Hand-over after the visit to the reef restoration teams

They grow coral larvae and want to settle them on damaged reef. Divers are slow and limited in depth, so they need a small underwater drone that carries larvae in sea water and spreads them over the bottom. Rangers and biologists run it from open boats, with hand tools and no workshop. We expect 20 a year.

What it must do:
- Carry 8 litres (8.2 kg) and empty it within 12 minutes, gently. No copper or brass may touch the larvae.
- Cover a band at least 0.75 m wide, with no gap over 100 mm between streams, at 0.35 m/s.
- Steer itself by sight, ahead and downward. Hold its place and move or turn in every direction.
- Work at 100 m in sea water, IP68.
- Run 8 hours on a charge. The boats' chargers serve 14.8 V lithium packs. Packs are changed on deck without tools.
- Come up by itself if power fails. After a normal dive, get a satellite fix at the surface and reach the boat by radio.
- Take the teams' two-wire tether, 5 mm thick, with a pull of 100 N.
- Bear 270 N at its carrying handle, and a 100 N knock against the reef at the end of the spreader.

Limits: 850 mm long, 1,050 mm wide and 700 mm high with everything fitted, for the boats' lockers. 25 kg at most without larvae.

The larvae gear must come off as one unit, because the teams also use the drone for surveys.

We have milling, turning, sheet metal, welding, printing and electronics assembly in house. Foundries, moulders, forges, extruders, rubber and composite shops, platers and the usual marine suppliers are on call.

# The design

**What the reef asks of the drone**

1. **Loads.** At 100 m the sea presses with 10 bar. At 0.35 m/s, with about 0.15 m² of frontal area and a drag coefficient of 1.2, drag is 0.5 × 1,025 × 1.2 × 0.15 × 0.35² = 11 N. The larvae weigh 80 N in air and almost nothing submerged, so the payload loads the frame on deck and hardly at all in the dive.

2. **Larvae under the belly.** A tank on top would raise the weight in air and block the mast and handle. A bladder in a cradle below keeps the top free, puts the spreader near the reef and comes off by four M5 screws and one plug. The price is that the cradle must come off before the service lid opens.

**A dry body that can see**

3. **Flat-sided casting, not a tube.** A tube suits pressure better. But two forward lenses 120 mm apart need a round end window about 150 mm across, which must be some 29 mm thick to stay near 8 MPa. An oval port 50 mm high needs 15 mm of acrylic: 0.75 × 1 × (50/15)² = 8.3 MPa. A second oval looks down.

4. **Ribs carry the flat walls.** An unsupported 4 mm roof across the hull's inside width of 148 mm would see over 600 MPa. Ribs cut the hull's longest bay to 40 mm: 0.5 × 1 × (40/4)² = 50 MPa. The nose has 54 mm bays and 91 MPa, against about 165 MPa yield for sand-cast A356-T6. A web and a pillar prop the nose round the belly window.

5. **Two sand castings.** The hull's bays are wider than both the 88 mm hatch and the 128 mm opening at the joint, so a cutter can't reach their corners; a core forms them. Twenty a year suits a pattern and core, not a die. The body splits 192 mm behind the front frame's face, so that each half stands upright on our mill. An O-ring, two dowels and four M5 screws close the joint, and the sea presses it shut.

6. **The lid is the heat sink.** Computer, speed controllers and brake resistor sit on an aluminium lid wetted by the sea.

**Six directions without blowing on the payload**

7. **Six thrusters.** Four can't control six freedoms. Two at the tail give surge and yaw; four in the flanks give heave, sway, roll and pitch. If all four canted alike, sway and roll would come in one fixed ratio. The fore pair therefore leans inboard by 40 degrees and the aft pair outboard by 28.

8. **The aft pair is raked 35 degrees.** Unraked, its downward jet would graze the hull and run into the bladder. Raked, its axis passes about 43 mm behind the rear hoop at the height of the hoop's top.

9. **Thrust and torque.** Through the propeller's 3,280 mm², 50 N needs 96 W in the jet. The motor gives 0.5 N m × 366 rad/s = 183 W at peak. The tail pair gives 2 × 50 × cos 15° = 97 N against 11 N of drag. Water-lubricated PPS bushes take the thrust on about 58 mm² of flange: 0.9 MPa. At the tail, 50 N on a 76 mm lever puts 79 N on each of two M4 bolts 48 mm apart, or about 89 N with the direct thrust.

**Dosing without harm**

10. **A peristaltic pump.** An impeller would shear the larvae and leave the line open when stopped. Three rollers press a silicone hose flat and squeeze its two walls by 16 %. About 3.2 ml a turn at 250 rpm gives 0.8 l/min. Lifting 0.5 bar takes only 0.03 N m; hose and seal friction come on top, and must be measured against the motor's 0.6 N m. The sea pushes the 10 mm spindle in with 79 N, which a circlip passes into a ball bearing.

11. **A 920 mm bar.** Twelve 2.5 mm outlets span 848 mm, with gaps of 88 mm at the middle and 76 mm elsewhere. PVC pipe is harmless to larvae and glues to a standard tee.

**Power, floating and handling**

12. **Two battery pods, side by side in the tail.** One internal pack would mean opening the hull at sea. Each pod slides onto a wet-mate plug and is held by a thumb screw. Its 1.8 mm wall sees 1 × 45/1.8 = 25 MPa. Each pack gives 40 A. Two thrusters at peak, four at 5 A and 8 A for the rest make 76 A.

13. **Foam under the covers.** Rigid 0.2 g/cm³ foam makes the drone about 1.5 N light, by estimate; steel weights set the final trim.

14. **Mast and handle.** The mast lifts the antennas clear of the water and takes the tether's bridle. The handle, as a beam on screws 283 mm apart, sees about 7 MPa at 270 N. Its layers run along the grip. The mast's foot is 12 mm thick, because crews will at times lift the drone full. At 423 N, which is 1.5 times that load, and with the handle's ends taken as clamped, each front screw of the mast pulls with about 190 N. The foot's corner then sees 3 × 190/12² = 4 MPa, and about 8 MPa where it meets the stem sharply. With 8 mm it would be 9 and 18 MPa, against some 15 MPa between printed layers.

**How the pieces are made**

- Nose and hull: sand cast, milled, painted; proved together at 12.5 bar.
- Lid and window frames: milled 6061, hard anodised. Windows: milled acrylic.
- Hood, decks and tail cover: printed PETG. Mounts, thruster bodies, propellers, mast, handle and tail frame: printed ASA. No moulds at this volume; the covers are printed as they sit, with supports on the hidden side only.
- Pod tubes and caps, and the pump's head, can, spindle, rotor and rollers: turned, some then milled.
- Camera plates, tray, trim weights and foam: laser cut. Hoops, rails and floor: routed plastic.
- Bought: motors, lamps, cameras, computer, controllers, pump motor, connectors, glands, seals, bladder and hose.

**Cables and hose**

- Tail thruster and lamp leads run mostly under the covers, and those of the flank thrusters along their mounts, to M10 glands. The tether's gland takes 4 to 6.5 mm cable.
- Leads to the lid have 150 mm to spare.
- The pump's lead loops from the chin. The hose's free bends have 25 mm radius.

**Assembly and service**

1. Join nose and hull; fit gland bodies, sensors, cameras and windows.
2. Bolt on tail frame, thrusters and lamps. Pass the leads and tighten glands while the hatch is open.
3. Fit foam, decks, hood, tail cover, mast, spine and handle.
4. Plug in the electronics, close the lid and pull a test vacuum. Slide in the pods.
5. Bolt on the cradle; add bladder and hose. Trim in sea water.

**Check against the brief**

- Volume, 20 a year: met; only nose and hull need patterns and core boxes.
- Payload, 8 litres: the bladder is rated for it; its fit under the belly when full is to be tested. Emptying: 10 minutes, to be tested. Gentleness isn't shown: the larvae that survive the rollers must be counted.
- Band 848 mm, largest gap 88 mm: met. No copper or brass in the larvae's path: met.
- 0.35 m/s and control in every direction: enough thrust; to be tested.
- Steering by sight, ahead and down: to be tested with the cradle on, as its front hoop cuts the downward view from about 15° behind the vertical.
- 100 m and IP68: to be tested. The walls worked out above hold as drawn. At 12.5 bar the nose's would yield if cast thinner than 3.3 mm, so each casting's walls must be gauged first; ribs, pods and pump must be proved under pressure.
- 8 hours: to be tested. The packs hold 402 Wh, or 50 W on average; electronics take 22 W and cruising about 24 W, which is 11 W in the tail jets at an efficiency of 45 %. With all four lamps lit it is missed, at about 4 hours; with the pump always running, at about 5. A question for the teams, to be settled before release: must the lamps burn for all 8 hours? That takes 106 W × 8 h = 848 Wh, over twice what the packs hold, and so either two changes of packs on deck or, with these cells, pods too long for the 850 mm limit.
- 14.8 V, packs changed without tools: met.
- Rising without power, satellite fix and radio: to be tested.
- Tether: fits; 100 N straight up puts 100 × 100/(2 × 54) = 93 N on each rear screw of the mast, and the worst slant about 120 N on one. The foot then sees 3 × 120/12² = 2.5 MPa, or 5 at the stem, against 15. Met.
- Handle, 270 N: about 7 MPa, against some 15 even between layers: met.
- Knock of 100 N: open. From ahead, the pipe sees 41 MPa against about 50; from below, the outlets weaken the stretched side. At the first one outside the clamp, 100 × 264/770 = 34 MPa grows about threefold at the hole's rim. The bar must be braced further out or made of sturdier pipe, which the model doesn't show yet, and then be tested.
- Size 754 × 920 × 635 mm, lanyard included: met.
- Mass: 17.5 kg is the budget; the summed estimate is nearer 20.6 kg. Both are under 25 kg. At the higher figure a full bladder brings 282 N, so the drone is emptied before it is lifted by the handle. Crews will still lift it full, at launch or after a pump fault, so before release handle, mast and their screws must be proved together at 1.5 × 282 = 423 N.
- Larvae gear off as one: met, with a long 4 mm hex key, but trim weights must then be changed.

Trade-offs I accept: all six thrusters can't run at peak together; the edge of the aft jets may brush hoop and pod sleeve, and the thrust this costs must be measured before release; some cast bosses freeze without a chill and may hide pores, so the first castings must be X-rayed. The model doesn't yet hold any change that the lamp question or the X-rays may bring: it still has the 402 Wh packs and the present cast bosses.

design.py (build123d, millimetres) builds the pieces and their assembly, and ends with product, the parts list, where each made piece names the folder of its shop programs. Its other words: bodies: what moves as one, the first standing still; joins: how the copies of a body hold; joints: a tree, each at 0 in the pose drawn; cables: drawn only; order: each copy with the way it comes from, and how far; show: about six seconds of the product at work; carries: the load of its use; yearly: how many are made in a year; spec: the ratings, loads, sizes and flows of such a product; drives: what moves each axis; tools: tool points with their payload; balances: it walks, flies, swims or balances. Part 1 of 4:

FILE: design.py
"""X runs to port, y aft from the face of the front window frame, z up from the middle of that window."""
import math
from functools import cache

from build123d import *


SIDES = (-1, 1)  # starboard, port
UP, DOWN, FORE, AFT = (0, 0, 1), (0, 0, -1), (0, -1, 0), (0, 1, 0)
LENGTH = 750

# Metric threads and their screws
PITCH = {2.5: 0.45, 3: 0.5, 4: 0.7, 5: 0.8, 6: 1, 10: 1.5, 12: 1.75}
TAP_DRILL = {2.5: 2.05, 3: 2.5, 4: 3.3, 5: 4.2, 6: 5, 10: 8.5, 12: 10.2}
CLEAR = {2.5: 2.9, 3: 3.4, 4: 4.5, 5: 5.5, 6: 6.6}
HEAD = {2.5: 4.5, 3: 5.5, 4: 7, 5: 8.5, 6: 10}  # ISO 4762
KEY = {2.5: 2, 3: 2.5, 4: 3, 5: 4, 6: 5}
INSERT = {3: 5.7, 4: 6, 5: 7, 6: 8}  # lengths of the heat-set inserts
THREAD_DEPTH = {3: 7, 4: 8.5, 5: 9.5, 6: 11.5}  # blind threads in aluminium
RUN_OUT = 2.5  # pitches of drilled hole under a blind thread
CORD, GROOVE_W, GROOVE_DEEP = 2.5, 3.4, 1.9  # O-rings, squeezed by 24 %

# Hull: rows of y, half width, bottom, top, bottom radius, top radius
HULL_FRONT, HULL_REAR, BELLY, HULL_TOP = 6, 486, -60, 46
NOSE_HALF, WAIST_HALF, SHOULDER_Y = 112, 78, 160
JOINT_Y = 192  # nose and hull are bolted together behind the shoulders, so that each stands upright on the mill
HULL_ROWS = [(HULL_FRONT, 111, -48, HULL_TOP, 18, 23), (70, NOSE_HALF, BELLY, HULL_TOP, 13, 18), (SHOULDER_Y, NOSE_HALF, BELLY, HULL_TOP, 13, 18),
             (JOINT_Y, WAIST_HALF, BELLY, HULL_TOP, 13, 18), (HULL_REAR, WAIST_HALF, BELLY, HULL_TOP, 13, 18)]
DRAFT = 1.5
HULL_WALL, REAR_WALL, LID_FLANGE, CAST_FILLET = 4, 10, 15, 3
HULL_SHIFT = 2  # keeps the wall's thickness at the shoulders
# Ribs against 10 bar: rows of y, and the half width, floor, roof and corner radius of the way through
RIBS = [(63, 88, -40, 22, 24), (123, 82, -46, 16, 24), *[(y, 58, -46, 25, 20) for y in (222, 267, 313, 357, 400, 440)]]
RIB_W, WEB_W, PILLAR_D, PILLAR_Y = 6, 34, 16, 176  # a web in the first rib and a pillar prop the nose on both sides of the belly's window
# The joint's flanges, with the ways through them as for the ribs, and the line of its O-ring
NOSE_FLANGE, HULL_FLANGE, NOSE_WAY, HULL_WAY, JOINT_SEAL = 12, 8, (64, -42, 24, 24), (64, -45, 33, 10), (70.5, -53.5, 39.5, 12)
EAR, EAR_YS, EAR_ROOT = (90, -48, 30, 5, 5), (176, 203), 79  # the ears for the joint's screws, as a row of the hull; they are milled flat behind
JOINT_SCREW_X, JOINT_SCREW_ZS, JOINT_PIN_D, JOINT_PIN_L, PIN_HOLE, PIN_SLIP = 84, (23, -41), 4, 12, 3.97, 4.1
FLOAT_SCREWS, FLOAT_THREAD = [(45, RIBS[4][0]), (45, RIBS[6][0])], 11  # x, y; depth of their threads
BOSS_TOP, BOSS_D = 58, 15
FEED_PAD = 8  # pads under the roof tie the mast's rear bosses to the rear wall, which feeds them as they freeze
FLANK_X, FLANK_PAD = 80, (268, 402, -24, 28)  # machined pad: y from, y to, z from, z to
CHEEK_X, CHEEK_PAD = 114, (80, 104, -24, 24)
BILGE_X, BILGE_PAD, BILGE_PORT = 113, (36, 60, -51, 8), (48, -40)  # open pads under the lamps: the main switch to starboard; the anode to port
ANODE_D, ANODE_H, ANODE_GRIP = 32, 14, 7
CHIN_Y = 42
SOUNDER_X, SOUNDER_PAD, PAYLOAD_X, PAYLOAD_PAD = 0, 44, 72, 24
PAYLOAD_SOCKET_L, PAYLOAD_SPUR = 12, 14
BLOCK, BLOCK_T, BLOCK_BORE, BLOCK_SEAL = (52, 46, 8), 8, 10.5, 18

# Windows: ovals with round ends; the straights are centre to centre
FRONT_STRAIGHT, BELLY_STRAIGHT, BELLY_Y = 130, 104, 122
FRAME_R, SCREW_R, SIGHT_R, FRAME_T, HEAD_SINK, HEAD_WELL, EDGE, PANE_EDGE = 44, 37.5, 28, 6, 3, 8, 0.8, 0.5
PANE_SEAT_R, PANE_SHEET, PANE_T, PANE_PLAY, SEAL_R, PORT_R = 33, 15, 12, 0.3, 29, 25
PLATE_T, PLATE_DEEP, PORT_DEEP, PLATE_LAND = 2, 16.5, 22, 11
FRONT_BASELINE, BELLY_BASELINE = 120, 75
LENS_D, CAMERA_W, CAMERA_HOLES = 14, 26, 21
SPOT_PORTS, SPOT_PORT_D = [(s * 10, -15) for s in SIDES], 10  # the two small ports between the forward lenses

# Service lid under the belly, which is also the heat plate
LID_Y, LID_L, LID_W, LID_R, LID_T = 327, 270, 122, 29, 6
LID_SCREW_IN, LID_SEAL_IN, HATCH_IN = 5.5, 12.5, 17  # measured in from the lid's edge
LID_SCREW_PITCH, LID_END_SCREW_X = 40, 22
PLINTH_H, PLINTH_PLAY = 5, 0.1  # the plinth props the hatch's sides at depth

# Thrusters: their own z points to the nose cone, their own x to the mounting pad
DUCT_R, DUCT_HALF, THROAT_R, POD_R, PROP_R = 53, 24, 39, 20, 38
PAD_R, PAD_Z, PAD_W, PAD_HOLES = 57, -3.5, 30, 19
FOOT_IN, FOOT_OUT, FOOT_W, FOOT_Z, FOOT_SCREW_Z, FOOT_SEAT = 38, 47, 9, 13, 18, 49.5
BASE_TOP, BASE_WEB, BASE_RIM, BASE_STEP = 30, 25, 16, 28
TUBE_D, TUBE_END, BUSH_D, BUSH_L, SHAFT_D, GLUE_GAP = 11, -1, 7, 4, 5, 0.1
BUSH_PLAY, BUSH_PRESS = 0.07, 0.04  # a pressed-in bush of tolerance E10 leaves 0.1 round the h9 shaft
STATOR_D, STATOR_TOP, STATOR_L, TEETH = 28, 14, 14, 9
BELL_D, BELL_TOP, BELL_END, BELL_PLATE, MAGNETS, PROP_SCREW_R = 34, 15, -7, 3, 12, 10
COLLAR_D, COLLAR_L, COLLAR_Z, SHAFT_FLAT = 12, 6, 31.1, 2
HUB_END, CONE_TIP, TAIL_CONE, TAIL_TIP = -10, 62, -11, -50
CONE_SCREW_R, CONE_SEAT, LEAD_R, LEAD_D, LEAD_Z = 13, 35, 13, 6.5, 40  # the lead has three cores of 1.5 mm2
PROP_PITCH, BLADE_Z, BLADES = 72, 3.5, [(13, 22, 3), (22, 29, 2.6), (31, 32, 2.1), (39, 24, 1.7)]  # radius, chord, thickness
FORE_AT, FORE_CANT = (145, 217, 8), 40
AFT_AT, AFT_CANT, AFT_RAKE = (145, 462, 2), 28, 35  # the tops lean outboard and forward, so that the downward jets pass the hull and leave behind the cradle
TAIL_AT, TAIL_TOE = (182, 602, 2), 15

# Flank mounts and hull penetrations
MOUNT_T, BLADE_T, GUSSET, MOUNT_LOW, MOUNT_HIGH = 9, 11, 7, -24, 28
AFT_SEAT, AFT_BLADE_ROOT = 40, 420  # the square on the aft blade that takes the raked pad, and the blade's front
FLANK_SCREWS = [(y, z) for y in (279, 391) for z in (-14, 18)]
GLAND_YS, GLAND_Z, GLAND_AF, GLAND_L = (302, 324, 346, 368), 12, 16, 18
GLAND_NUT_AF, GLAND_NUT_L = 13, 7  # the nut stands clear of the flank mount, where a spanner reaches it
TETHER_PORT, DEPTH_PORT, VENT_PORT = (0, 22), (0, -8), (0, -36)  # x, z on the rear wall

# Hood: rows of y, half width, top of the skirt, crease x, crease z, crown
SKIN = 2.5
HOOD_ROWS = [(-6, 141, -4, 106, 42, 53), (14, 148, -3, 110, 47, 61), (35, 155, -3, 114, 49.5, 65), (80, 166, -2, 122, 53, 71), (130, 173, -2, 130, 55, 76), (190, 174, -2, 136, 54, 79)]
SKIRT_Z = -22
HOOD_LIP = [(-4, 60), (-4, 46), (6, 33), (38, 4), (54, SKIRT_Z)]  # y, z
HOOD_RETURN = 5  # the depth to which the skin is turned in along the front arch and round the vents
HOOD_REAR = [(180, 150), (137, 161), (72, 181), (0, 186)]  # x, y
HOOD_SCREW, HOOD_SEAT = (88, 31), 47
SKIRT_SCREWS, SKIRT_SCREW_Z = [(157, 72), (165, 116)], -12  # x of the seat, y
VENT, VENT_ZS, VENT_FLARE = [(24.5, 137.5), (38, 135), (19, 107), (16, 107.5)], (66, 78), 2.5  # the vents' walls flare upward between these heights

# Deck, spine and tail cover
DECK_ROWS = [(170, 78, 56), (300, 85, 66), (420, 90, 66)]  # y, crown, height at DECK_HALF
DECK_HALF, DECK_LOW, DECK_HIGH, DECK_SKIRT = 122, 31, 90, 44
DECK_FOOT = [(93, 160), (93, 252), (127, 292), (121, 425)]  # plan at DECK_LOW
DECK_BROW = [(24, 160), (24, 244), (119, 302), (113, 425)]  # plan at DECK_HIGH
DECK_REAR, DECK_END, DECK_BLEND, DECK_VALLEY = [(0, 368), (130, 416)], 409, 7, 16
DECK_SCREW, DECK_TAB = (62, 372), (42, 170)
SPINE_PLAN, SPINE_SCREW_YS = [(18, 193), (28, 262), (28, 506)], (262, 392)
SPINE_BACK = [(193, 81), (325, 85), (338, 87), (410, 90), (432, 102), (506, 104)]  # 38 under the handle where the vehicle balances
SEAM = 0.5
# rows of y, half width, top of the skirt, x and z of the panel's foot, crown
TAIL_ROWS = [(370, 118, 62, 62, 82, 88), (445, 120, 62, 66, 88, 98), (525, 134, 48, 68, 90, 102), (600, 116, 48, 66, 83, 95), (640, 112, 40, 62, 70, 81), (668, 104, 28, 56, 48, 55)]
TAIL_SKIRT, TAIL_SCREWS, TAIL_POST_Z = 24, [(86, 535), (72, 616)], 50

# Mast and handle: rows of z, front y, rear y, thickness
MAST_FOOT, MAST_FOOT_T, MAST_SCREWS = (418, 482, 27), 12, [(21, 428), (21, 472)]
MAST_SEAT = 126
MAST_LOWER = [(BOSS_TOP + MAST_FOOT_T, 436, 497, 30), (MAST_SEAT, 446, 508, 24)]
MAST_UPPER = [(MAST_SEAT, 472, 508, 22), (256, 497, 535, 22)]
# A wet-mate plug in the mast's foot meets its socket on the hull as the mast is set down
MAST_SOCKET_Y, MAST_SOCKET_L, MAST_PLUG_D, MAST_PLUG_L, MAST_PIN_D, MAST_PIN_L = 462, 17, 12, 10, 6, 11
MAST_WELL, MAST_WELL_DEEP, MAST_VENT, MAST_BORE, MAST_LEAD, MAST_BEND = 22, 18, 3, 8, 4, 14
CAP_Y, CAP_L, CAP_W, CAP_R, CAP_Z, CAP_TOP, CAP_RIM, CAP_DEEP = 540, 92, 50, 14, 264, 276, 10, 11
CAP_LID, PIP_D, PIP_H, PIPS = 3, 3, 2, (20, 58)  # the antenna stands on four pips, and resin fills the mast from its plug up to its lid
EYE_AT = (0, 514, 114)
HANDLE_W, HANDLE_SCREW_YS, HANDLE_SEATS = 30, (176, 459), (73, 141)
HANDLE = [(160, BOSS_TOP), (156, 80), (214, 144), (473, 155), (475, 150), (471, MAST_SEAT), (444, MAST_SEAT), (438, 130), (232, 120), (192, 80), (192, BOSS_TOP)]

# Lamps
LAMP_D, LAMP_BODY, LAMP_HEAD_L, LAMP_L, LAMP_SCREW, LAMP_COLLAR = 36, 28, 16, 60, 32, 34
LAMP_AT, DOWN_LAMP_AT = (131, 9, -1), (134, 124, -52)
CARRIER_SCREWS = [(92, -14), (92, 14)]
SURROUND_PLAN = [(CHEEK_X, 26), (155, 49), (155, 55), (CHEEK_X, 55)]  # the black face round a forward lamp, raked back under the hood
SURROUND = [(CHEEK_X, -21), (153, -21), (153, 0), (147, 10), (137, 23), (126, 33), (CHEEK_X, 41)]  # x, z

# Battery pods and tail frame
CELL_X, CELL_Z, CELL_D, CELL_FRONT, CELL_WALL = 50, -4, 90, 522, 3
CELL_THREAD, FRONT_CAP_L, REAR_CAP_L = 86, 16, 34  # M86 x 1.5
# Screwed spigots, from the shoulder: the O-ring's groove, the relief, the thread and the tip
SPIGOT_GROOVE, SPIGOT_RELIEF, SPIGOT_THREAD, SPIGOT_L = 3, 9, 12, 23
FINE_PITCH, SEAL_OVER, CORE_UNDER = 1.5, 0.4, 1.6  # the seal's bore lies over the thread's diameter, the nut's core under it
SOCKET_SEAL, SOCKET_THREAD, SOCKET_L = SPIGOT_RELIEF + 1, SPIGOT_L + 1.5, SPIGOT_L + 3
PACK_D, PACK_SEAT, CAP_BORE, PLUG_THREAD, PLUG_HOLE, SOCKET_STEM = 72, 6, 66, 12, 12.2, 20
VALVE_H, VALVE_WELL, VALVE_WALL = 8, 26, 8  # a relief valve lies sunk in each pod's dome
LATCH_AT, LATCH_W, LATCH_DEEP = 8, 6, 5  # the latch screw tightens on its collar, and its tip stays clear of the groove's floor
SLEEVE_PLAY, SLEEVE_WALL, SLEEVE_END, BULKHEAD_T = 0.5, 3, 650, 6
TAIL_LEGS, TAIL_LEG_SEAT, LEG_THREAD = [(60, 27), (58, -38)], 507, 10.5  # x, z; y under the screw heads; depth of their threads
OUTRIGGER_X, OUTRIGGER_YS, OUTRIGGER_H, FORK_T = 107, (564, 612), 32, 5.5
FORK_PLAY, FORK_LEAD, FORK_LOW_T, FORK_KEY = 0.3, 1, 7, (4, 8)  # the key's height and width

# Cradle
HOOP_YS, HOOP_T, HOOP_BAR = (178, 475), 15, 14
HOOP = [(112, -78), (166, -138), (166, -232)]
HOOP_TOP, HOOP_HALF, HOOP_BOTTOM = HOOP[0][1], HOOP[2][0], HOOP[2][1]
RAIL_X, RAIL_END, RAIL_RELIEF, CRADLE_THREAD = 50, 9, 9, 11.5
SPACER_D, SPACER_BORE, SPACER_FLANGE_T, SPACER_NIP = 8, 5.3, 3, 0.2  # a flange as wide as the hoop squeezes hoop and rail by the nip, then the sleeve bears
FLOOR_T, FLOOR_HALF, FLOOR_SCREW_XS = 5, 149, (-130, 0, 130)
BAR_L, BAR_D, BAR_WALL, BAR_Y, BAR_Z = 920, 25, 2, 226, -254
OUTLET_D, OUTLETS, OUTLET_PITCH, BLEED_D = 2.5, 6, 76, 1.5  # on each arm
TEE_L, TEE_D, TEE_SOCKET, PLUG_L, PLUG_HEAD = 64, 33, 20, 12, 4
CORD_X, CORD_BEND, CORD_END, LANYARD_D, TOGGLE_D = -157, (-176, BAR_Y, -309), (-211, BAR_Y, -349), 3, 10
CLAMP_X, CLAMP_W, CLAMP_BOLT, CLAMP_EAR, CLAMP_SLIT = 134, 20, 24, 16, (8, 9.5)
# Bladder as it lies part drained: rows of y, x from, x to, bottom, top
BAG_ROWS = [(204, 108, 140, -201, -193), (232, 80, 143, -203, -183), (264, 44, 146, -222, -168), (292, -149, 149, -232, -152), (308, -149, 149, -232, -144),
            (350, -150, 140, -232, -124), (410, -150, 128, -232, -122), (452, -150, 116, -232, -128), (466, -140, 100, -222, -142)]
STRAP_T = 1.5
TIE_AT, TIE_D, EYELET_Y, EYELET_TAB = (HOOP_HALF - HOOP_BAR / 2, HOOP_YS[0], -192), 3, 316, (20, 12, 1.5)  # cords from the bladder's eyelets to the front hoop
FILL_AT, FILL_D, FILL_H = (-96, 372, -112), 40, 22  # the fill cap's top, clear of strap and hose
TRIM, TRIM_T, TRIM_AT, TRIM_COUNT = (120, 20, 4), 5, (62, 197), 2  # the stack of trim weights under the floor

# Pump: its own z runs from the motor's face to the head
PUMP_Y, PUMP_Z, HOSE_X = 222, -197, -132
HOSE_D, HOSE_BORE, HOSE_TAIL, BARB_D, HOSE_BEND = 9.6, 6.4, 6.6, 7.4, 25
TRACK_R, TRACK_FLOOR, PUMP_TOP, PUMP_D, HOSE_Z, MOUTH = 26, 50, 70, 66, 62.5, 10
CAN_D, CAN_WAIST, CAN_NECK, CAN_BORE, CAN_END, CAN_FLOOR, CAN_THREAD = 54, 47, -6, 42, -126, 8, 48
MOTOR_D, GEARBOX_L, MOTOR_L, MOTOR_BOSS, MOTOR_PCD, MOTOR_SHAFT, MOTOR_PLATE_T, MOTOR_TAB = 36, 33, 57, 22, 28, 8, 3, 12
ROLLER_D, ROLLER_R, ROLLER_PIN, ROTOR_Z, ROTOR_T = 12, 17.3, 4, TRACK_FLOOR + 1, 4  # the rollers squeeze the hose's two walls by 16 %
SPINDLE_D, SPINDLE_HUB, BEARING_ZS, BEARING_W, LIP_Z, DOWEL_R, COVER_SCREW_R, COVER_THREAD = 10, 16, (22, 35), 5, 43, 20.3, 29.5, 8.5
CLIP_T, CLIP_GROOVE_D, CLIP_GROOVE_W = 1, 9.6, 1.1  # DIN 471 for a 10 mm shaft
GRIP_FROM, GRIP_TO, GRIP_HALF, GRIP_D, GRIP_GAP, GRIP_SCREW = 24.5, 35, 29, 8.6, 0.6, (28.5, 8)  # the jaws squeeze both legs of the hose by a tenth
SADDLE_X, SADDLE_W, SADDLE_BOLT = -30, 36, 35

# Electronics on the lid
PLINTH_Z = BELLY + PLINTH_H
COMPUTER_Y, COMPUTER_HOLES, COMPUTER_H, PROBE_X = 262, (42, 79), 19, 38
CHIN_PROBE, BILGE_PROBE, PROBE_H = (-35, 52), (90, 80), 3  # the nose's leak probes lie at the lowest places before and behind its first rib
BRAKE_AT, BRAKE_BODY, BRAKE_REACH = (-34.5, 280), (16, 21, 5), 15  # the brake resistor's screw, its case, and from the screw to its terminals
ESC_YS, ESC_HOLES, ESC_H, ESC_SOCKET = [319 + 22.5 * k for k in range(6)], 42, 10, (16, 12, 8)
# Tray and board leave 10 on each side of the hatch, for the leads that pass their edges
POST_X, POST_YS, POST_H, TRAY_T, TRAY_W, TRAY_L = 30, (220, 330, 420), 35, 2, 68, 226
TRAY_Z = PLINTH_Z + POST_H
SPACER_H = 8
BOARD_Y, BOARD_W, BOARD_L, BOARD_T = 365, TRAY_W, 150, 1.6
BOARD_HOLES = [(s * 30, y) for s in SIDES for y in (-66, 0, 66)]
# where the plugs stand on the power board; those with a pair of x have one on each side
BATTERY_PLUG, LAMP_PLUG, LEAK_PLUG = (12, 69), (28.5, -55), (21.5, -70.5)
ESC_PLUG_X, ESC_PLUG_YS, PULSE_PLUG_X, PULSE_PLUG_YS = 22.3, (-11, 3, 17), 29, (-11, 8, 17)
PLUGS = {"switch": (11, -70.5), "depth": (-0.25, 50.5), "sounder": (-18, -63.5), "computer": (-10, -70.5), "modem": (2, -70), "pump": (17, -62), "brake": (-25, -20.3)}
MODEM_Y, MODEM_W, MODEM_HOLES = 256, 60, 52

LIFT = -CORD_END[2] + TOGGLE_D / 2


# ---------------------------------------------------------------- features

def facing(at, way, across=None):
    """The place at a point whose z points along way."""
    return Location(Plane(origin=at, z_dir=way) if across is None else Plane(origin=at, x_dir=across, z_dir=way))


def sunk(places, depth):
    return [p * Pos(0, 0, -depth) for p in places]


def rod(places, d, length, mode=Mode.ADD):
    """Round stock from each place down its own -z."""
    with Locations(*places):
        Cylinder(d / 2, length, align=(Align.CENTER, Align.CENTER, Align.MAX), mode=mode)


def drill(places, d, depth):
    rod(places, d, depth, Mode.SUBTRACT)


def tap(places, size, depth=None):
    """Blind tapped holes."""
    depth = depth or THREAD_DEPTH[size]
    drill(places, size, depth)
    drill(places, TAP_DRILL[size], depth + RUN_OUT * PITCH[size])


def insert_holes(places, size):
    drill(places, size + 1, INSERT[size])
    drill(places, CLEAR[size], INSERT[size] + 3)


def screw_wells(places, size, grip, rise, play=2):
    """Clearance holes under the heads at these places, and the room above them."""
    drill(places, CLEAR[size], grip)
    drill(sunk(places, -rise), HEAD[size] + play, rise)


def block(x0, x1, y0, y1, z0, z1, mode=Mode.ADD):
    with Locations(((x0 + x1) / 2, (y0 + y1) / 2, (z0 + z1) / 2)):
        Box(abs(x1 - x0), abs(y1 - y0), abs(z1 - z0), mode=mode)


def outline(plane, points, radius=0):
    """A polygon on a plane, its corners rounded."""
    with BuildSketch(plane) as sketch:
        with BuildLine():
            Polyline(*points, close=True)
        make_face()
        if radius:
            fillet(sketch.vertices(), radius)
    return sketch.sketch


def both_sides(points):
    """A half outline, x from the middle, completed by its mirror image."""
    return [*points, *[(-x, y) for x, y in reversed(points) if x]]


def oval(plane, straight, radius):
    with BuildSketch(plane) as sketch:
        SlotCenterToCenter(straight, 2 * radius)
    return sketch.sketch


def panel(plane, width, length, radius):
    with BuildSketch(plane) as sketch:
        RectangleRounded(width, length, radius)
    return sketch.sketch


def turned(points):
    """The solid of a profile of radius, z."""
    with BuildPart() as part:
        revolve(outline(Plane.XZ, points), Axis.Z)
    return part.part


def across(y):
    """The plane across the vehicle at y: x to port, y up; its normal points forward."""
    return Plane.XZ.offset(-y)


def arc(a, b, bulge):
    """An arc from a to b that stands out by bulge to the left."""
    a, b = Vector(a), Vector(b)
    return Edge.make_three_point_arc(a, (a + b) / 2 + Vector(0, 0, 1).cross(b - a).normalized() * bulge, b)


def grid(width, length):
    return [(sx * width / 2, sy * length / 2) for sx in SIDES for sy in SIDES]


def polar(radius, count, start=0):
    return [(radius * math.cos(a := math.radians(start + k * 360 / count)), radius * math.sin(a)) for k in range(count)]


# ---------------------------------------------------------------- places

def thruster_places():
    """Fore, aft and tail pair, starboard first. The aft pair is raked about the normal of its pads."""
    fore, aft, rake, toe = (math.radians(a) for a in (FORE_CANT, AFT_CANT, AFT_RAKE, TAIL_TOE))
    rows = [(FORE_AT, (math.sin(fore), 0, -math.cos(fore)), (-math.cos(fore), 0, -math.sin(fore))),
            (AFT_AT, (-math.sin(aft) * math.cos(rake), math.sin(rake), -math.cos(aft) * math.cos(rake)), (-math.cos(aft), 0, math.sin(aft))),
            (TAIL_AT, (math.sin(toe), -math.cos(toe), 0), (-math.cos(toe), -math.sin(toe), 0))]
    return [facing(*[(s * x, y, z) for x, y, z in row]) for row in rows for s in SIDES]


def frame_holes(straight):
    """Five screws along each straight and three round each end."""
    ends = [(s * (straight / 2 + SCREW_R * math.cos(math.radians(a))), SCREW_R * math.sin(math.radians(a))) for s in SIDES for a in (-45, 0, 45)]
    return [(k * straight / 4, s * SCREW_R) for s in SIDES for k in range(-2, 3)] + ends


def plate_holes(straight):
    return [(s * (straight / 2 + PORT_R - PLATE_LAND / 2), 0) for s in SIDES]


def on(place, points, z=0):
    return [place * Pos(x, y, z) for x, y in points]


def pair(x, y, z, way=UP):
    """A place on each side."""
    return [facing((s * x, y, z), (s * way[0], way[1], way[2])) for s in SIDES]


OUT = (1, 0, 0)
THRUSTERS = thruster_places()
FRONT_PORT = facing((0, HULL_FRONT, 0), FORE, OUT)
BELLY_PORT = facing((0, BELLY_Y, BELLY), DOWN, OUT)
PORTS = [(FRONT_PORT, FRONT_STRAIGHT, FRONT_BASELINE), (BELLY_PORT, BELLY_STRAIGHT, BELLY_BASELINE)]
HATCH = facing((0, LID_Y, BELLY), DOWN, OUT)
LID_HOLES = [(s * (LID_W / 2 - LID_SCREW_IN), (k - 2.5) * LID_SCREW_PITCH) for s in SIDES for k in range(6)] + grid(2 * LID_END_SCREW_X, LID_L - 2 * LID_SCREW_IN)
PAD_PLACES = [facing((PAD_R, y, PAD_Z + z), OUT) for y, z in grid(PAD_HOLES, PAD_HOLES)]
FOOT_PLACES = [Rot(0, 0, 90 * k) * facing((FOOT_SEAT, 0, FOOT_SCREW_Z), OUT) for k in range(4)]
CONE_PLACES = [Pos(0, s * CONE_SCREW_R, CONE_SEAT) for s in SIDES]
PROP_PLACES = [facing((s * PROP_SCREW_R, 0, HUB_END), DOWN) for s in SIDES]
FLANK_HOLES = [facing((s * FLANK_X, y, z), (s, 0, 0)) for s in SIDES for y, z in FLANK_SCREWS]
FLANK_GLANDS = [facing((s * FLANK_X, y, GLAND_Z), (s, 0, 0), UP) for s in SIDES for y in GLAND_YS]
CHEEK_HOLES = [facing((s * CHEEK_X, y, z), (s, 0, 0)) for s in SIDES for y, z in CARRIER_SCREWS]
REAR_PORTS = [facing((x, HULL_REAR, z), AFT) for x, z in (TETHER_PORT, DEPTH_PORT, VENT_PORT)]
SWITCH_SEAT, ANODE_SEAT = pair(BILGE_X, *BILGE_PORT, OUT)
CELL_PORTS = pair(CELL_X, HULL_REAR, CELL_Z, AFT)
LEG_HOLES = [p for x, z in TAIL_LEGS for p in pair(x, HULL_REAR, z, AFT)]
CHIN_PORTS = [facing((x, CHIN_Y, BELLY), DOWN, OUT) for x in (SOUNDER_X, PAYLOAD_X)]
CRADLE_HOLES = [p for y in HOOP_YS for p in pair(RAIL_X, y, BELLY, DOWN)]
HOOD_HOLES = pair(*HOOD_SCREW, HOOD_SEAT)
DECK_HOLES = pair(*DECK_SCREW, BOSS_TOP) + pair(*DECK_TAB, BOSS_TOP)
SPINE_HOLES = [Pos(0, y, BOSS_TOP) for y in SPINE_SCREW_YS]
MAST_HOLES = [p for x, y in MAST_SCREWS for p in pair(x, y, BOSS_TOP)]
MAST_SOCKET = Pos(0, MAST_SOCKET_Y, BOSS_TOP)
MAST_PLUG = MAST_SOCKET * Pos(0, 0, MAST_WELL_DEEP)
FLOAT_HOLES = [place for x, y in FLOAT_SCREWS for place in pair(x, y, HULL_TOP)]
JOINT_HOLES = [place for z in JOINT_SCREW_ZS for place in pair(JOINT_SCREW_X, JOINT_Y, z, AFT)]
JOINT_PINS = pair(JOINT_SCREW_X, JOINT_Y, sum(JOINT_SCREW_ZS) / 2, AFT)
HANDLE_HOLES = [Pos(0, HANDLE_SCREW_YS[0], BOSS_TOP), Pos(0, HANDLE_SCREW_YS[1], MAST_SEAT)]
HANDLE_SCREWS = [Pos(0, y, z) for y, z in zip(HANDLE_SCREW_YS, HANDLE_SEATS)]
TAIL_HOLES = [p for x, y in TAIL_SCREWS for p in pair(x, y, TAIL_POST_Z)]
SKIRT_HOLES = [p for x, y in SKIRT_SCREWS for p in pair(x, y, SKIRT_SCREW_Z, OUT)]
OUTRIGGER_Z = TAIL_AT[2] - OUTRIGGER_H / 2
OUTRIGGER_HOLES = [facing((s * OUTRIGGER_X, y, OUTRIGGER_Z), UP) for s in SIDES for y in OUTRIGGER_YS]
OUTRIGGER_SCREWS = sunk(OUTRIGGER_HOLES, -OUTRIGGER_H - FORK_PLAY - FORK_T)
OUTRIGGER_NUTS = [facing(p.position, DOWN) for p in sunk(OUTRIGGER_HOLES, FORK_LOW_T)]
LAMPS = [facing((s * x, y, z), way, screw) for s in SIDES for (x, y, z), way, screw in ((LAMP_AT, FORE, DOWN), (DOWN_LAMP_AT, DOWN, (s, 0, 0)))]
LAMP_SCREW_PLACE = facing((LAMP_COLLAR / 2 - 0.5, 0, -LAMP_SCREW), OUT)
CELLS = pair(CELL_X, CELL_FRONT, CELL_Z, AFT)
LATCHES = pair(CELL_X, CELL_FRONT + LATCH_AT, CELL_Z - CELL_D / 2 - 8, DOWN)
CAP_HOLES = grid(CAP_W - CAP_RIM, 22) + grid(CAP_W - CAP_RIM, 62) + grid(18, CAP_L - CAP_RIM)
PUMP = facing((HOSE_X + HOSE_Z, PUMP_Y, PUMP_Z), (-1, 0, 0), AFT)
COVER_HOLES = [(COVER_SCREW_R * math.cos(math.radians(a)), COVER_SCREW_R * math.sin(math.radians(a))) for a in (95, 180, 265)]
GRIP_HOLES = [(GRIP_SCREW[0], s * GRIP_SCREW[1]) for s in SIDES]
TRIM_HOLES = [(TRIM_AT[0] + s * RAIL_X, TRIM_AT[1]) for s in SIDES]
FLOOR_Z = HOOP_BOTTOM - FLOOR_T
FLOOR_HOLES = [(x, y) for y in HOOP_YS for x in FLOOR_SCREW_XS]
SADDLE_HOLES = [(SADDLE_X, PUMP_Y + SADDLE_BOLT), *[(SADDLE_X + s * 9, PUMP_Y - 29) for s in SIDES]]
CLAMP_HOLES = [(x, BAR_Y + y) for x, y in grid(2 * CLAMP_X, 2 * CLAMP_BOLT)]
COMPUTER_SCREWS = [(x, COMPUTER_Y + y) for x, y in grid(*COMPUTER_HOLES)]
ESC_AT = [Pos(0, y, PLINTH_Z) * Rot(0, 0, 180 * (1 - k % 2)) for k, y in enumerate(ESC_YS)]  # each turns its socket to its motor's side
ESC_SCREWS = [(s * ESC_HOLES / 2, y) for y in ESC_YS for s in SIDES]
POSTS = [(s * POST_X, y) for y in POST_YS for s in SIDES]
SPACERS = [(x, BOARD_Y + y) for x, y in BOARD_HOLES] + [(x, MODEM_Y + y) for x, y in grid(MODEM_HOLES, MODEM_HOLES)]


# ---------------------------------------------------------------- hull

def hull_section(y, half, low, high, low_r, high_r, inset=0):
    """Both halves lean in from the parting plane z = 0."""
    lean = math.tan(math.radians(DRAFT))
    half, low, high = half - inset, low + inset, high - inset
    with BuildSketch(across(y)) as sketch:
        Polygon(*both_sides([(half + low * lean, low), (half, 0), (half - high * lean, high)]), align=None)
        fillet(sketch.vertices().group_by(Axis.Y)[0], max(low_r - inset, 3))
        fillet(sketch.vertices().group_by(Axis.Y)[-1], max(high_r - inset, 3))
    return sketch.sketch.face()


def hull_row(y):
    a, b = next((a, b) for a, b in zip(HULL_ROWS, HULL_ROWS[1:]) if y <= b[0])
    return tuple(u + (v - u) * (y - a[0]) / (b[0] - a[0]) for u, v in zip(a, b))


def side_pad(x, y0, y1, z0, z1, stock):
    """A pad through the hull from side to side, drafted from the parting plane."""
    lean = math.tan(math.radians(DRAFT))
    points = [(y0, 0), (y0 - z0 * lean, z0), (y1 + z0 * lean, z0), (y1, 0), (y1 - z1 * lean, z1), (y0 + z1 * lean, z1)]
    with BuildPart() as pad:
        extrude(outline(Plane.YZ, points), amount=x + stock, both=True)
        if stock:
            extrude(outline(across(y0), both_sides([(x + stock + z0 * lean, z0), (x + stock, 0), (x + stock - z1 * lean, z1)])), amount=y1 - y0, dir=AFT, mode=Mode.INTERSECT)
    return pad.part


def cast_boss(places, d, height, stock=0):
    """Bosses with 3 degrees of draft, whose top faces lie at the places."""
    with Locations(*sunk(places, -stock)):
        Cone(d / 2 + (height + stock) * math.tan(math.radians(3)), d / 2, height + stock, align=(Align.CENTER, Align.CENTER, Align.MAX))


def passage(y, half, low, high, radius, grow=0):
    """A rectangle with round corners across the hull."""
    return panel(across(y).shift_origin((0, y, (low + high) / 2)), 2 * (half + grow), high - low + 2 * grow, radius + grow)


def joint_ears(y0, y1):
    with BuildPart() as ears:
        extrude(hull_section(y0, *EAR), amount=y1 - y0, dir=AFT)
        add(side_pad(NOSE_HALF, *EAR_YS, BELLY, HULL_TOP, 0), mode=Mode.INTERSECT)
    return ears.part


BOSS_RISE = BOSS_TOP - HULL_TOP + 6


def nose_outside(stock=0):
    """The nose's outer shape; with stock, its pads and bosses stand as they are cast."""
    with BuildPart() as nose:
        loft([hull_section(*row) for row in HULL_ROWS[:-1]], ruled=True)
        add(joint_ears(EAR_YS[0], JOINT_Y))
        add(side_pad(CHEEK_X, *CHEEK_PAD, stock))
        add(side_pad(BILGE_X, *BILGE_PAD, stock))
        cast_boss(DECK_HOLES[2:] + HANDLE_HOLES[:1], BOSS_D, BOSS_RISE, stock)
        cast_boss(HOOD_HOLES, BOSS_D - 2, 10, stock)
        cast_boss(CHIN_PORTS[:1], SOUNDER_PAD, 13, stock)
        cast_boss(CHIN_PORTS[1:], PAYLOAD_PAD, 14, stock)
    return nose.part


def hull_outside(stock=0):
    """The hull's outer shape, likewise."""
    with BuildPart() as hull:
        extrude(hull_section(*HULL_ROWS[-2]), amount=HULL_REAR - JOINT_Y, dir=AFT)
        add(joint_ears(JOINT_Y, EAR_YS[1]))
        add(side_pad(FLANK_X, *FLANK_PAD, stock))
        cast_boss(DECK_HOLES[:2] + SPINE_HOLES + MAST_HOLES, BOSS_D, BOSS_RISE, stock)
        cast_boss([MAST_SOCKET], BOSS_D + 5, BOSS_RISE, stock)
    return hull.part


def bays(front, rear):
    """The dry room between two end walls: bays with rounded corners, and the ways through the ribs between them."""
    shoulder = SHOULDER_Y - HULL_SHIFT

    def sections(y0, y1):
        ys = (y0, *[y for y in (HULL_ROWS[1][0], shoulder) if y0 < y < y1], y1)
        return [hull_section(y, *hull_row(y + HULL_SHIFT * (y >= shoulder))[1:], inset=HULL_WALL) for y in ys]

    ribs = [rib for rib in RIBS if front < rib[0] < rear]
    ends = [front, *[rib[0] + s * RIB_W / 2 for rib in ribs for s in SIDES], rear]
    with BuildPart() as room:
        for y0, y1 in zip(ends[::2], ends[1::2]):
            with BuildPart() as bay:
                loft(sections(y0, y1), ruled=True)
                fillet(bay.edges().group_by(Axis.Y)[0] + bay.edges().group_by(Axis.Y)[-1], CAST_FILLET)
        for rib in ribs:
            extrude(passage(*rib), amount=RIB_W + 1, both=True)
    return room.part


@cache
def nose_room():
    """Web, pillar, flanges and bosses are left standing in the bays."""
    with BuildPart() as room:
        add(bays(HULL_FRONT + PORT_DEEP, JOINT_Y - NOSE_FLANGE))
        extrude(passage(JOINT_Y, *NOSE_WAY), amount=NOSE_FLANGE + CAST_FILLET)
        extrude(panel(Plane.XY.shift_origin((0, RIBS[0][0], 0)), WEB_W, RIB_W, 2), amount=-BELLY, both=True, mode=Mode.SUBTRACT)
        drill([Pos(0, PILLAR_Y, HULL_TOP)], PILLAR_D, HULL_TOP - BELLY)
        extrude(oval(Plane(BELLY_PORT), BELLY_STRAIGHT, PANE_SEAT_R + HULL_WALL), amount=-PORT_DEEP, mode=Mode.SUBTRACT)
        extrude(oval(Plane(BELLY_PORT), BELLY_STRAIGHT, FRAME_R), amount=-LID_FLANGE, mode=Mode.SUBTRACT)
        block(-NOSE_HALF, NOSE_HALF, BELLY_Y, JOINT_Y, BELLY, BELLY + LID_FLANGE, Mode.SUBTRACT)
        drill(CHEEK_HOLES + HOOD_HOLES, 12, 15)
        drill(JOINT_HOLES, 13, 17)
        drill(CRADLE_HOLES[:2], 14, 18)
        drill([ANODE_SEAT], 14, 19)
        drill([SWITCH_SEAT], 18, REAR_WALL)
    return room.part

@cache
def hull_room():
    """The lid's flange, pads and bosses are left standing in the bays."""
    with BuildPart() as room:
        add(bays(JOINT_Y + HULL_FLANGE, HULL_REAR - REAR_WALL))
        extrude(passage(JOINT_Y, *HULL_WAY), amount=-HULL_FLANGE - CAST_FILLET)
        block(-WAIST_HALF, WAIST_HALF, JOINT_Y, HULL_REAR, BELLY, BELLY + LID_FLANGE, Mode.SUBTRACT)
        for s in SIDES:
            block(s * (FLANK_X - REAR_WALL), s * FLANK_X, GLAND_YS[0] - 11, GLAND_YS[-1] + 11, GLAND_Z - 11, GLAND_Z + 11, Mode.SUBTRACT)
        drill(FLANK_HOLES, 13, 15)
        drill(FLOAT_HOLES, 13, 17.5)
        drill(LEG_HOLES, 16, 16.5)
        drill(CRADLE_HOLES[2:], 14, 18)
        (x, y), low = MAST_SCREWS[1], HULL_TOP - HULL_WALL - FEED_PAD
        drill(MAST_HOLES[2:], BOSS_D, BOSS_TOP - low)
        for s in SIDES:
            block(s * x - BOSS_D / 2, s * x + BOSS_D / 2, y, HULL_REAR, low, HULL_TOP, Mode.SUBTRACT)
    return room.part


def hatch_outline(plane, inset):
    return panel(plane, LID_W - 2 * inset, LID_L - 2 * inset, LID_R - inset)


def make_nose():
    """Holds both windows; the joint's O-ring lies in its rear face."""
    with BuildPart() as nose:
        add(nose_outside())
        add(nose_room(), mode=Mode.SUBTRACT)
        for port, straight, _ in PORTS:
            plane = Plane(port)
            extrude(oval(plane, straight, PANE_SEAT_R), amount=-PANE_T, mode=Mode.SUBTRACT)
            groove = oval(plane, straight, SEAL_R + GROOVE_W / 2) - oval(plane, straight, SEAL_R - GROOVE_W / 2)
            extrude(groove, amount=-PANE_T - GROOVE_DEEP, mode=Mode.SUBTRACT)
            extrude(oval(plane, straight, PORT_R), amount=-PLATE_DEEP, mode=Mode.SUBTRACT)
            extrude(oval(plane, straight - 2 * PLATE_LAND, PORT_R), amount=-PORT_DEEP - 1, mode=Mode.SUBTRACT)
            tap(on(port, frame_holes(straight)), 4)
            drill(on(port, plate_holes(straight)), 3, PORT_DEEP + 1)
        groove = passage(JOINT_Y, *JOINT_SEAL, GROOVE_W / 2) - passage(JOINT_Y, *JOINT_SEAL, -GROOVE_W / 2)
        extrude(groove, amount=GROOVE_DEEP, dir=FORE, mode=Mode.SUBTRACT)
        drill(JOINT_PINS, PIN_HOLE, JOINT_PIN_L / 2 + 1)
        tap(CHEEK_HOLES + HOOD_HOLES + DECK_HOLES[2:], 4)
        tap(JOINT_HOLES, 5)
        tap(CRADLE_HOLES[:2], 5, CRADLE_THREAD)
        tap([HANDLE_HOLES[0], ANODE_SEAT], 6)
        drill([SWITCH_SEAT], 10, REAR_WALL + 1)  # M10
        drill(CHIN_PORTS, 10, 18)
    return nose.part


def make_hull():
    with BuildPart() as hull:
        add(hull_outside())
        add(hull_room(), mode=Mode.SUBTRACT)
        for s in SIDES:
            block(s * EAR_ROOT, s * NOSE_HALF, JOINT_Y + HULL_FLANGE, EAR_YS[1], BELLY, HULL_TOP, Mode.SUBTRACT)
        drill(sunk(JOINT_HOLES, -HULL_FLANGE), CLEAR[5], HULL_FLANGE)
        drill(sunk(JOINT_PINS, -HULL_FLANGE), PIN_SLIP, HULL_FLANGE)
        extrude(hatch_outline(Plane(HATCH), HATCH_IN), amount=-LID_FLANGE - 1, mode=Mode.SUBTRACT)
        loft([hatch_outline(Plane(HATCH).offset(-deep), HATCH_IN - EDGE + deep) for deep in (0, EDGE)], mode=Mode.SUBTRACT)  # lead-in for plinth and leads
        tap(on(HATCH, LID_HOLES) + FLANK_HOLES + DECK_HOLES[:2] + SPINE_HOLES, 4)
        tap(FLOAT_HOLES, 4, FLOAT_THREAD)
        tap(MAST_HOLES, 5)
        tap(CRADLE_HOLES[2:], 5, CRADLE_THREAD)
        tap(LEG_HOLES, 5, LEG_THREAD)
        drill(FLANK_GLANDS + REAR_PORTS, 10, REAR_WALL + 1)  # M10 penetrators
        drill([MAST_SOCKET], 10, 18)
        drill(CELL_PORTS, PLUG_THREAD, REAR_WALL + 1)
    return hull.part


def make_frame(straight):
    """Clamps a window; its back lies on z = 0."""
    with BuildPart() as frame:
        extrude(oval(Plane.XY, straight, FRAME_R) - oval(Plane.XY, straight, SIGHT_R), amount=FRAME_T)
        chamfer(frame.edges().group_by(Axis.Z)[-1], EDGE)
        with Locations(*on(Pos(), frame_holes(straight), FRAME_T)):
            CounterBoreHole(CLEAR[4] / 2, HEAD_WELL / 2, HEAD_SINK)
    return frame.part


def make_front_frame():
    return make_frame(FRONT_STRAIGHT)


def make_belly_frame():
    return make_frame(BELLY_STRAIGHT)


def make_window(straight):
    """Its rim is milled to the seat's depth, so that the sheet's tolerance doesn't reach the seal."""
    with BuildPart() as window:
        extrude(oval(Plane.XY, straight, PANE_SEAT_R - PANE_PLAY), amount=PANE_T)
        extrude(oval(Plane.XY, straight, SIGHT_R - PANE_PLAY), amount=PANE_SHEET)
        chamfer(window.edges().group_by(Axis.Z)[-1], PANE_EDGE)
    return window.part


def make_front_window():
    return make_window(FRONT_STRAIGHT)


def make_belly_window():
    return make_window(BELLY_STRAIGHT)


def make_camera_plate(straight, baseline, ports=()):
    """Holds a stereo pair square and a fixed distance apart behind its window."""
    with BuildPart() as plate:
        with BuildSketch():
            SlotCenterToCenter(straight, 2 * (PORT_R - PANE_PLAY))
            with Locations(*plate_holes(straight)):
                Circle(CLEAR[3] / 2, mode=Mode.SUBTRACT)
            for at in ports:
                with Locations(at):
                    Circle(SPOT_PORT_D / 2, mode=Mode.SUBTRACT)
            with GridLocations(baseline, 0, 2, 1):
                Circle(LENS_D / 2 + 0.25, mode=Mode.SUBTRACT)
                with GridLocations(CAMERA_HOLES, 0, 2, 1):
                    Circle(CLEAR[2.5] / 2, mode=Mode.SUBTRACT)
        extrude(amount=PLATE_T)
    return plate.part


def make_front_camera_plate():
    return make_camera_plate(FRONT_STRAIGHT, FRONT_BASELINE, SPOT_PORTS)


def make_belly_camera_plate():
    return make_camera_plate(BELLY_STRAIGHT, BELLY_BASELINE)


PLINTH_HOLES = [(x, y - LID_Y) for x, y in COMPUTER_SCREWS + ESC_SCREWS + POSTS + [BRAKE_AT]]


def make_lid():
    """The sealing face lies on z = 0; the plinth above it pilots in the hatch and takes the electronics' heat."""
    with BuildPart() as lid:
        extrude(hatch_outline(Plane.XY, 0), amount=-LID_T)
        extrude(hatch_outline(Plane.XY, HATCH_IN + PLINTH_PLAY), amount=PLINTH_H)
        chamfer(lid.edges().group_by(Axis.Z)[-1] + lid.edges().group_by(Axis.Z)[0], EDGE)
        groove = hatch_outline(Plane.XY, LID_SEAL_IN - GROOVE_W / 2) - hatch_outline(Plane.XY, LID_SEAL_IN + GROOVE_W / 2)
        extrude(groove, amount=-GROOVE_DEEP, mode=Mode.SUBTRACT)
        with Locations(*on(facing((0, 0, -LID_T), DOWN, OUT), LID_HOLES)):
            CounterBoreHole(CLEAR[4] / 2, HEAD_WELL / 2, HEAD_SINK, LID_T)
        tap(on(Pos(), PLINTH_HOLES, PLINTH_H), 3)
    return lid.part


def make_fairing_block():
    """Stands the echo sounder off the chin; the face that seals on the hull lies on z = 0."""
    with BuildPart() as part:
        extrude(panel(Plane.XY, *BLOCK), amount=BLOCK_T)
        drill([Pos(0, 0, BLOCK_T)], BLOCK_BORE, BLOCK_T)
        with BuildSketch():
            Circle((BLOCK_SEAL + CORD + GROOVE_W) / 2)
            Circle((BLOCK_SEAL + CORD - GROOVE_W) / 2, mode=Mode.SUBTRACT)
        extrude(amount=GROOVE_DEEP, mode=Mode.SUBTRACT)
    return part.part


# ---------------------------------------------------------------- covers, mast and handle

def hood_section(y, half, skirt, crease_x, crease_z, crown, inset):
    half, low = half - inset, SKIRT_Z - 10 - inset
    knee, crease = (half, skirt - 0.3 * inset), (crease_x - 0.55 * inset, crease_z - 0.95 * inset)
    other = lambda p: (-p[0], p[1])
    edges = [Edge.make_line((-half, low), other(knee)), arc(other(knee), other(crease), 6), arc(other(crease), crease, crown - inset - crease[1]),
             arc(crease, knee, 6), Edge.make_line(knee, (half, low)), Edge.make_line((half, low), (-half, low))]
    return across(y) * Face(Wire(edges))


@cache
def hood_body(inset=0):
    """A bevel runs from the first crease down to the front edge."""
    with BuildPart() as body:
        loft([hood_section(*row, inset) for row in HOOD_ROWS[:2]], ruled=True)
        loft([hood_section(*row, inset) for row in HOOD_ROWS[1:]])
    return body.part


def vent_outline(s, z, grow=0):
    with BuildSketch(Plane.XY.offset(z)) as sketch:
        add(outline(Plane.XY, [(s * x, y) for x, y in VENT[::s]], 1))
        if grow:
            offset(amount=grow)
    return sketch.sketch.face()


def spine_plan(grow=0):
    return both_sides([(x + grow, y) for x, y in SPINE_PLAN])


def make_hood():
    with BuildPart() as hood:
        with BuildPart(mode=Mode.PRIVATE) as room:
            add(hood_body(SKIN))
            arch = HOOD_LIP[:3]
            lip = [*[(y + SKIN, z) for y, z in arch], *[(y - SKIN - 1, z) for y, z in reversed(arch)]]
            extrude(outline(Plane.YZ, lip), amount=200, both=True, mode=Mode.SUBTRACT)
            for s in SIDES:
                extrude(vent_outline(s, BOSS_TOP, VENT_FLARE + SKIN), amount=30, dir=UP, mode=Mode.SUBTRACT)
            add(hood_body(HOOD_RETURN))
            drill(sunk(HOOD_HOLES, -20), 14, 20)
            drill(sunk(SKIRT_HOLES, -20), 14, 20)
        add(hood_body())
        add(room.part, mode=Mode.SUBTRACT)
        rear = HOOD_ROWS[-1][0]
        extrude(outline(Plane.YZ, [*HOOD_LIP, (rear, SKIRT_Z), (rear, 90), (HOOD_LIP[0][0], 90)]), amount=200, both=True, mode=Mode.INTERSECT)
        extrude(outline(Plane.XY, both_sides([(HOOD_REAR[0][0], -20), *HOOD_REAR])), amount=100, both=True, mode=Mode.INTERSECT)
        for s in SIDES:
            loft([vent_outline(s, VENT_ZS[0]), vent_outline(s, VENT_ZS[1], VENT_FLARE)], mode=Mode.SUBTRACT)
        extrude(panel(Plane.XY.offset(60).shift_origin((0, HANDLE[1][0] + 29, 60)), HANDLE_W + 2, 60, 6), amount=30, mode=Mode.SUBTRACT)
        screw_wells(sunk(HOOD_HOLES, -SKIN), 4, SKIN, 10)
        screw_wells(sunk(SKIRT_HOLES, -3), 4, 3, 10)
    return hood.part


def deck_body(inset=0):
    """The crowned deck, with the scoop that lets the water down to the fore thruster."""
    def crown(y, top, edge):
        ends = [(s * (DECK_HALF + 12), edge - 5 - inset) for s in SIDES]
        low = [(s * (DECK_HALF + 12), DECK_LOW - 10) for s in SIDES]
        return across(y) * Face(Wire([arc(*ends, top - edge + 5), *Wire.make_polygon([ends[1], low[1], low[0], ends[0]], close=False).edges()]))

    def plan(z, points, shifts):
        with BuildSketch(Plane.XY.offset(z)) as sketch:
            Polygon((0, points[0][1]), *[(x - inset * a, y + inset * b) for (x, y), (a, b) in zip(points, shifts)], (0, points[-1][1]), align=None)
            fillet([v for v in sketch.vertices() if points[0][1] + 1 < v.Y < points[-1][1] - 1], DECK_VALLEY)
        return sketch.sketch.face()

    shifts = [(1.6, 0), (1.6, 0.6), (1, 0.6), (1, 0)]
    with BuildPart() as body:
        loft([plan(DECK_LOW, DECK_FOOT, shifts), plan(DECK_HIGH, DECK_BROW, shifts)], ruled=True)
        loft([crown(*row) for row in DECK_ROWS], mode=Mode.INTERSECT)
        top = body.faces().sort_by(Axis.Z)[-1]
        fillet([e for e in top.edges() if e.center().X > 1 and DECK_ROWS[0][0] + 1 < e.center().Y < DECK_ROWS[-1][0] - 1], DECK_BLEND - inset)
    return body.part


@cache
def make_port_deck():
    # The seam between hood and deck keeps each within the printer's room
    with BuildPart() as deck:
        with BuildPart(mode=Mode.PRIVATE) as room:
            add(deck_body(SKIN))
            drill(sunk(DECK_HOLES[1:2], -40), 14, 40)
        add(deck_body())
        add(room.part, mode=Mode.SUBTRACT)
        front = [(x, y + SEAM) for x, y in HOOD_REAR]
        extrude(outline(Plane.XY, [*front, *[(x, y - SEAM) for x, y in DECK_REAR], (front[0][0], DECK_REAR[1][1])]), amount=100, dir=UP, mode=Mode.INTERSECT)
        block(0, 2 * DECK_HALF, DECK_END, LENGTH, 0, DECK_HIGH, Mode.SUBTRACT)
        extrude(outline(Plane.XY, both_sides([(SPINE_PLAN[0][0] + SEAM, 150), *spine_plan(SEAM)[:3]])), amount=100, dir=UP, mode=Mode.SUBTRACT)
        low = DECK_LOW + 1
        extrude(outline(Plane.YZ, [(150, 0), (150, HULL_TOP + 1), (196, HULL_TOP + 1), (196, low), (300, low), (314, DECK_SKIRT), (430, DECK_SKIRT), (430, 0)]), amount=200, dir=OUT, mode=Mode.SUBTRACT)
        x, y = DECK_TAB
        block(x - 7, x + 7, y - 7, y + 16, BOSS_TOP, BOSS_TOP + SKIN)  # tab under the hood
        with BuildPart():
            block(x - 7, x + 7, y + 15, y + 21, BOSS_TOP, DECK_HIGH)
            add(deck_body(SKIN / 2), mode=Mode.INTERSECT)
        screw_wells(sunk(DECK_HOLES[1::2], -SKIN), 4, SKIN, 30)
    return deck.part


def make_starboard_deck():
    with BuildPart() as deck:
        add(mirror_image(make_port_deck))
    return deck.part


def mirror_image(make):
    return make().mirror(Plane.YZ)


def tail_section(y, half, skirt, foot_x, foot_z, crown, inset):
    half, low = half - inset, TAIL_SKIRT - 10 - inset
    knee, foot = (half, skirt - 0.5 * inset), (foot_x - 0.4 * inset, foot_z - inset)
    brow = (foot[0] - 8, foot[1] + 0.62 * (crown - foot_z))
    other = lambda p: (-p[0], p[1])
    edges = [Edge.make_line((-half, low), other(knee)), arc(other(knee), other(foot), 5), Edge.make_line(other(foot), other(brow)), arc(other(brow), brow, crown - inset - brow[1]),
             Edge.make_line(brow, foot), arc(foot, knee, 5), Edge.make_line(knee, (half, low)), Edge.make_line((half, low), (-half, low))]
    return across(y) * Face(Wire(edges))


TETHER_SLOT = (0, 560)


def make_tail_cover():
    rear = TAIL_ROWS[-1][0] - 2
    with BuildPart() as cover:
        with BuildPart(mode=Mode.PRIVATE) as room:
            loft([tail_section(*row, SKIN) for row in TAIL_ROWS])
            block(-150, 150, rear - SKIN, LENGTH, 0, 100, Mode.SUBTRACT)  # leaves a lip round the rear edge
            extrude(tail_section(*TAIL_ROWS[-1], SKIN), amount=3 * SKIN, dir=FORE)
            drill(sunk(TAIL_HOLES, -50), 14, 50)
        loft([tail_section(*row, 0) for row in TAIL_ROWS])
        add(room.part, mode=Mode.SUBTRACT)
        slot = SPINE_PLAN[-1][0] + SEAM
        (x0, y0), (x1, y1) = DECK_REAR
        plan = [(0, SPINE_PLAN[-1][1] + SEAM), (slot, SPINE_PLAN[-1][1] + SEAM), (slot, y0 + (y1 - y0) * slot / x1), (x1, y1), (x1 + 10, y1), (x1 + 10, rear)]
        extrude(outline(Plane.XY.offset(TAIL_SKIRT), both_sides(plan)), amount=100, dir=UP, mode=Mode.INTERSECT)
        notch = [(145, 400), (122, 400), (92, 426), (92, 488), (122, 522), (145, 522)]
        for s in SIDES:  # room for the aft flank thrusters
            extrude(outline(Plane.XY, [(s * x, y) for x, y in notch]), amount=100, dir=UP, mode=Mode.SUBTRACT)
        extrude(outline(Plane.YZ, [(360, 0), (360, DECK_SKIRT), (440, DECK_SKIRT), (440, 0)]), amount=150, both=True, mode=Mode.SUBTRACT)
        extrude(panel(Plane.XY.shift_origin((*TETHER_SLOT, 0)), 12, 36, 5.5), amount=110, mode=Mode.SUBTRACT)
        screw_wells(sunk(TAIL_HOLES, -SKIN), 4, SKIN, 45)
    return cover.part


SPINE_POCKETS, SPINE_ROOF, SPINE_VENT = [(199, 254, 14), (270, 384, 24)], 78, 5  # y from, y to, half width; each is vented through its roof


def make_spine():
    """The black strip between the decks; its fork closes round the mast's foot."""
    fork, front, rear = MAST_FOOT[0] - 1, SPINE_BACK[0][0], SPINE_BACK[-1][0]
    with BuildPart() as spine:
        extrude(outline(Plane.YZ, [(front, BOSS_TOP), *SPINE_BACK, (rear, 91), (fork, 86), (fork, BOSS_TOP)]), amount=30, both=True)
        extrude(outline(Plane.XY, spine_plan()), amount=110, dir=UP, mode=Mode.INTERSECT)
        extrude(panel(Plane.XY.shift_origin((0, MAST_LOWER[0][1] + 52, 0)), MAST_LOWER[0][3] - 1, 100, 9), amount=110, mode=Mode.SUBTRACT)
        for y0, y1, half in SPINE_POCKETS:
            block(-half, half, y0, y1, BOSS_TOP, SPINE_ROOF, Mode.SUBTRACT)
            drill([facing((0, y1 - SPINE_VENT + 1, SPINE_ROOF), DOWN)], SPINE_VENT, 20)
        screw_wells(sunk(SPINE_HOLES, -9), 4, 9, 40)
    return spine.part


def stem_section(z, front, rear, thick):
    return panel(Plane.XY.shift_origin((0, (front + rear) / 2, 0)).offset(z), thick, rear - front, 9).face()


def cap_outline(z, inset=0):
    return panel(Plane.XY.shift_origin((0, CAP_Y, 0)).offset(z), CAP_W - 2 * inset, CAP_L - 2 * inset, CAP_R - inset)


CAP_FLOOR, MAST_PLUG_TOP = CAP_TOP - CAP_DEEP, BOSS_TOP + MAST_WELL_DEEP + MAST_PLUG_L
ANTENNA = Pos(0, CAP_Y, CAP_FLOOR + PIP_H)
MAST_PATH = [(0, MAST_SOCKET_Y, MAST_PLUG_TOP), (0, MAST_SOCKET_Y, MAST_PLUG_TOP + 6), (0, 478, 114), (0, 518, CAP_Z - 4), (0, 518, CAP_FLOOR + PIP_H)]


def mast_bore(d):
    """The way of the antenna's lead from the plug up."""
    with BuildPart() as bore:
        with BuildLine() as path:
            FilletPolyline(*MAST_PATH, radius=MAST_BEND)
        with BuildSketch(Plane(origin=MAST_PATH[0])):
            Circle(d / 2)
        sweep(path=path.wire())
    return bore.part


def make_mast():
    y0, y1, half = MAST_FOOT
    with BuildPart() as mast:
        extrude(panel(Plane.XY.shift_origin((0, (y0 + y1) / 2, 0)).offset(BOSS_TOP), 2 * half, y1 - y0, 5), amount=MAST_FOOT_T)
        loft([stem_section(*row) for row in MAST_LOWER], ruled=True)
        loft([stem_section(*row) for row in MAST_UPPER], ruled=True)
        loft([stem_section(*MAST_UPPER[1]), cap_outline(CAP_Z).face()], ruled=True)
        extrude(cap_outline(CAP_Z), amount=CAP_TOP - CAP_Z)
        with BuildSketch(Plane.YZ.shift_origin(EYE_AT)):  # eye for the tether's bridle
            SlotCenterToCenter(12, 18, rotation=0)
        extrude(amount=4, both=True)
        drill([facing((5, EYE_AT[1] + 4, EYE_AT[2]), OUT)], 7, 10)
        extrude(cap_outline(CAP_TOP, CAP_RIM), amount=-CAP_DEEP, mode=Mode.SUBTRACT)
        drill(on(Pos(0, CAP_Y), CAP_HOLES, CAP_TOP), 2.3, 8)
        rod(on(ANTENNA, grid(*PIPS)), PIP_D, PIP_H)
        add(mast_bore(MAST_BORE), mode=Mode.SUBTRACT)
        drill([MAST_PLUG], MAST_WELL, MAST_WELL_DEEP)
        drill(sunk([MAST_PLUG], -MAST_PLUG_L), MAST_PLUG_D + 2 * GLUE_GAP, MAST_PLUG_L)
        drill([MAST_PLUG * facing((half, 0, -MAST_VENT / 2 + 0.5), OUT)], MAST_VENT, 2 * half)  # lets the air out of the well
        insert_holes(HANDLE_HOLES[1:], 6)
        drill(sunk(MAST_HOLES, -MAST_FOOT_T), CLEAR[5], MAST_FOOT_T)
    return mast.part


def make_mast_lid():
    with BuildPart() as lid:
        extrude(panel(Plane.XY, CAP_W, CAP_L, CAP_R), amount=CAP_LID)
        drill(on(Pos(), CAP_HOLES, CAP_LID), 3.2, CAP_LID)
    return lid.part
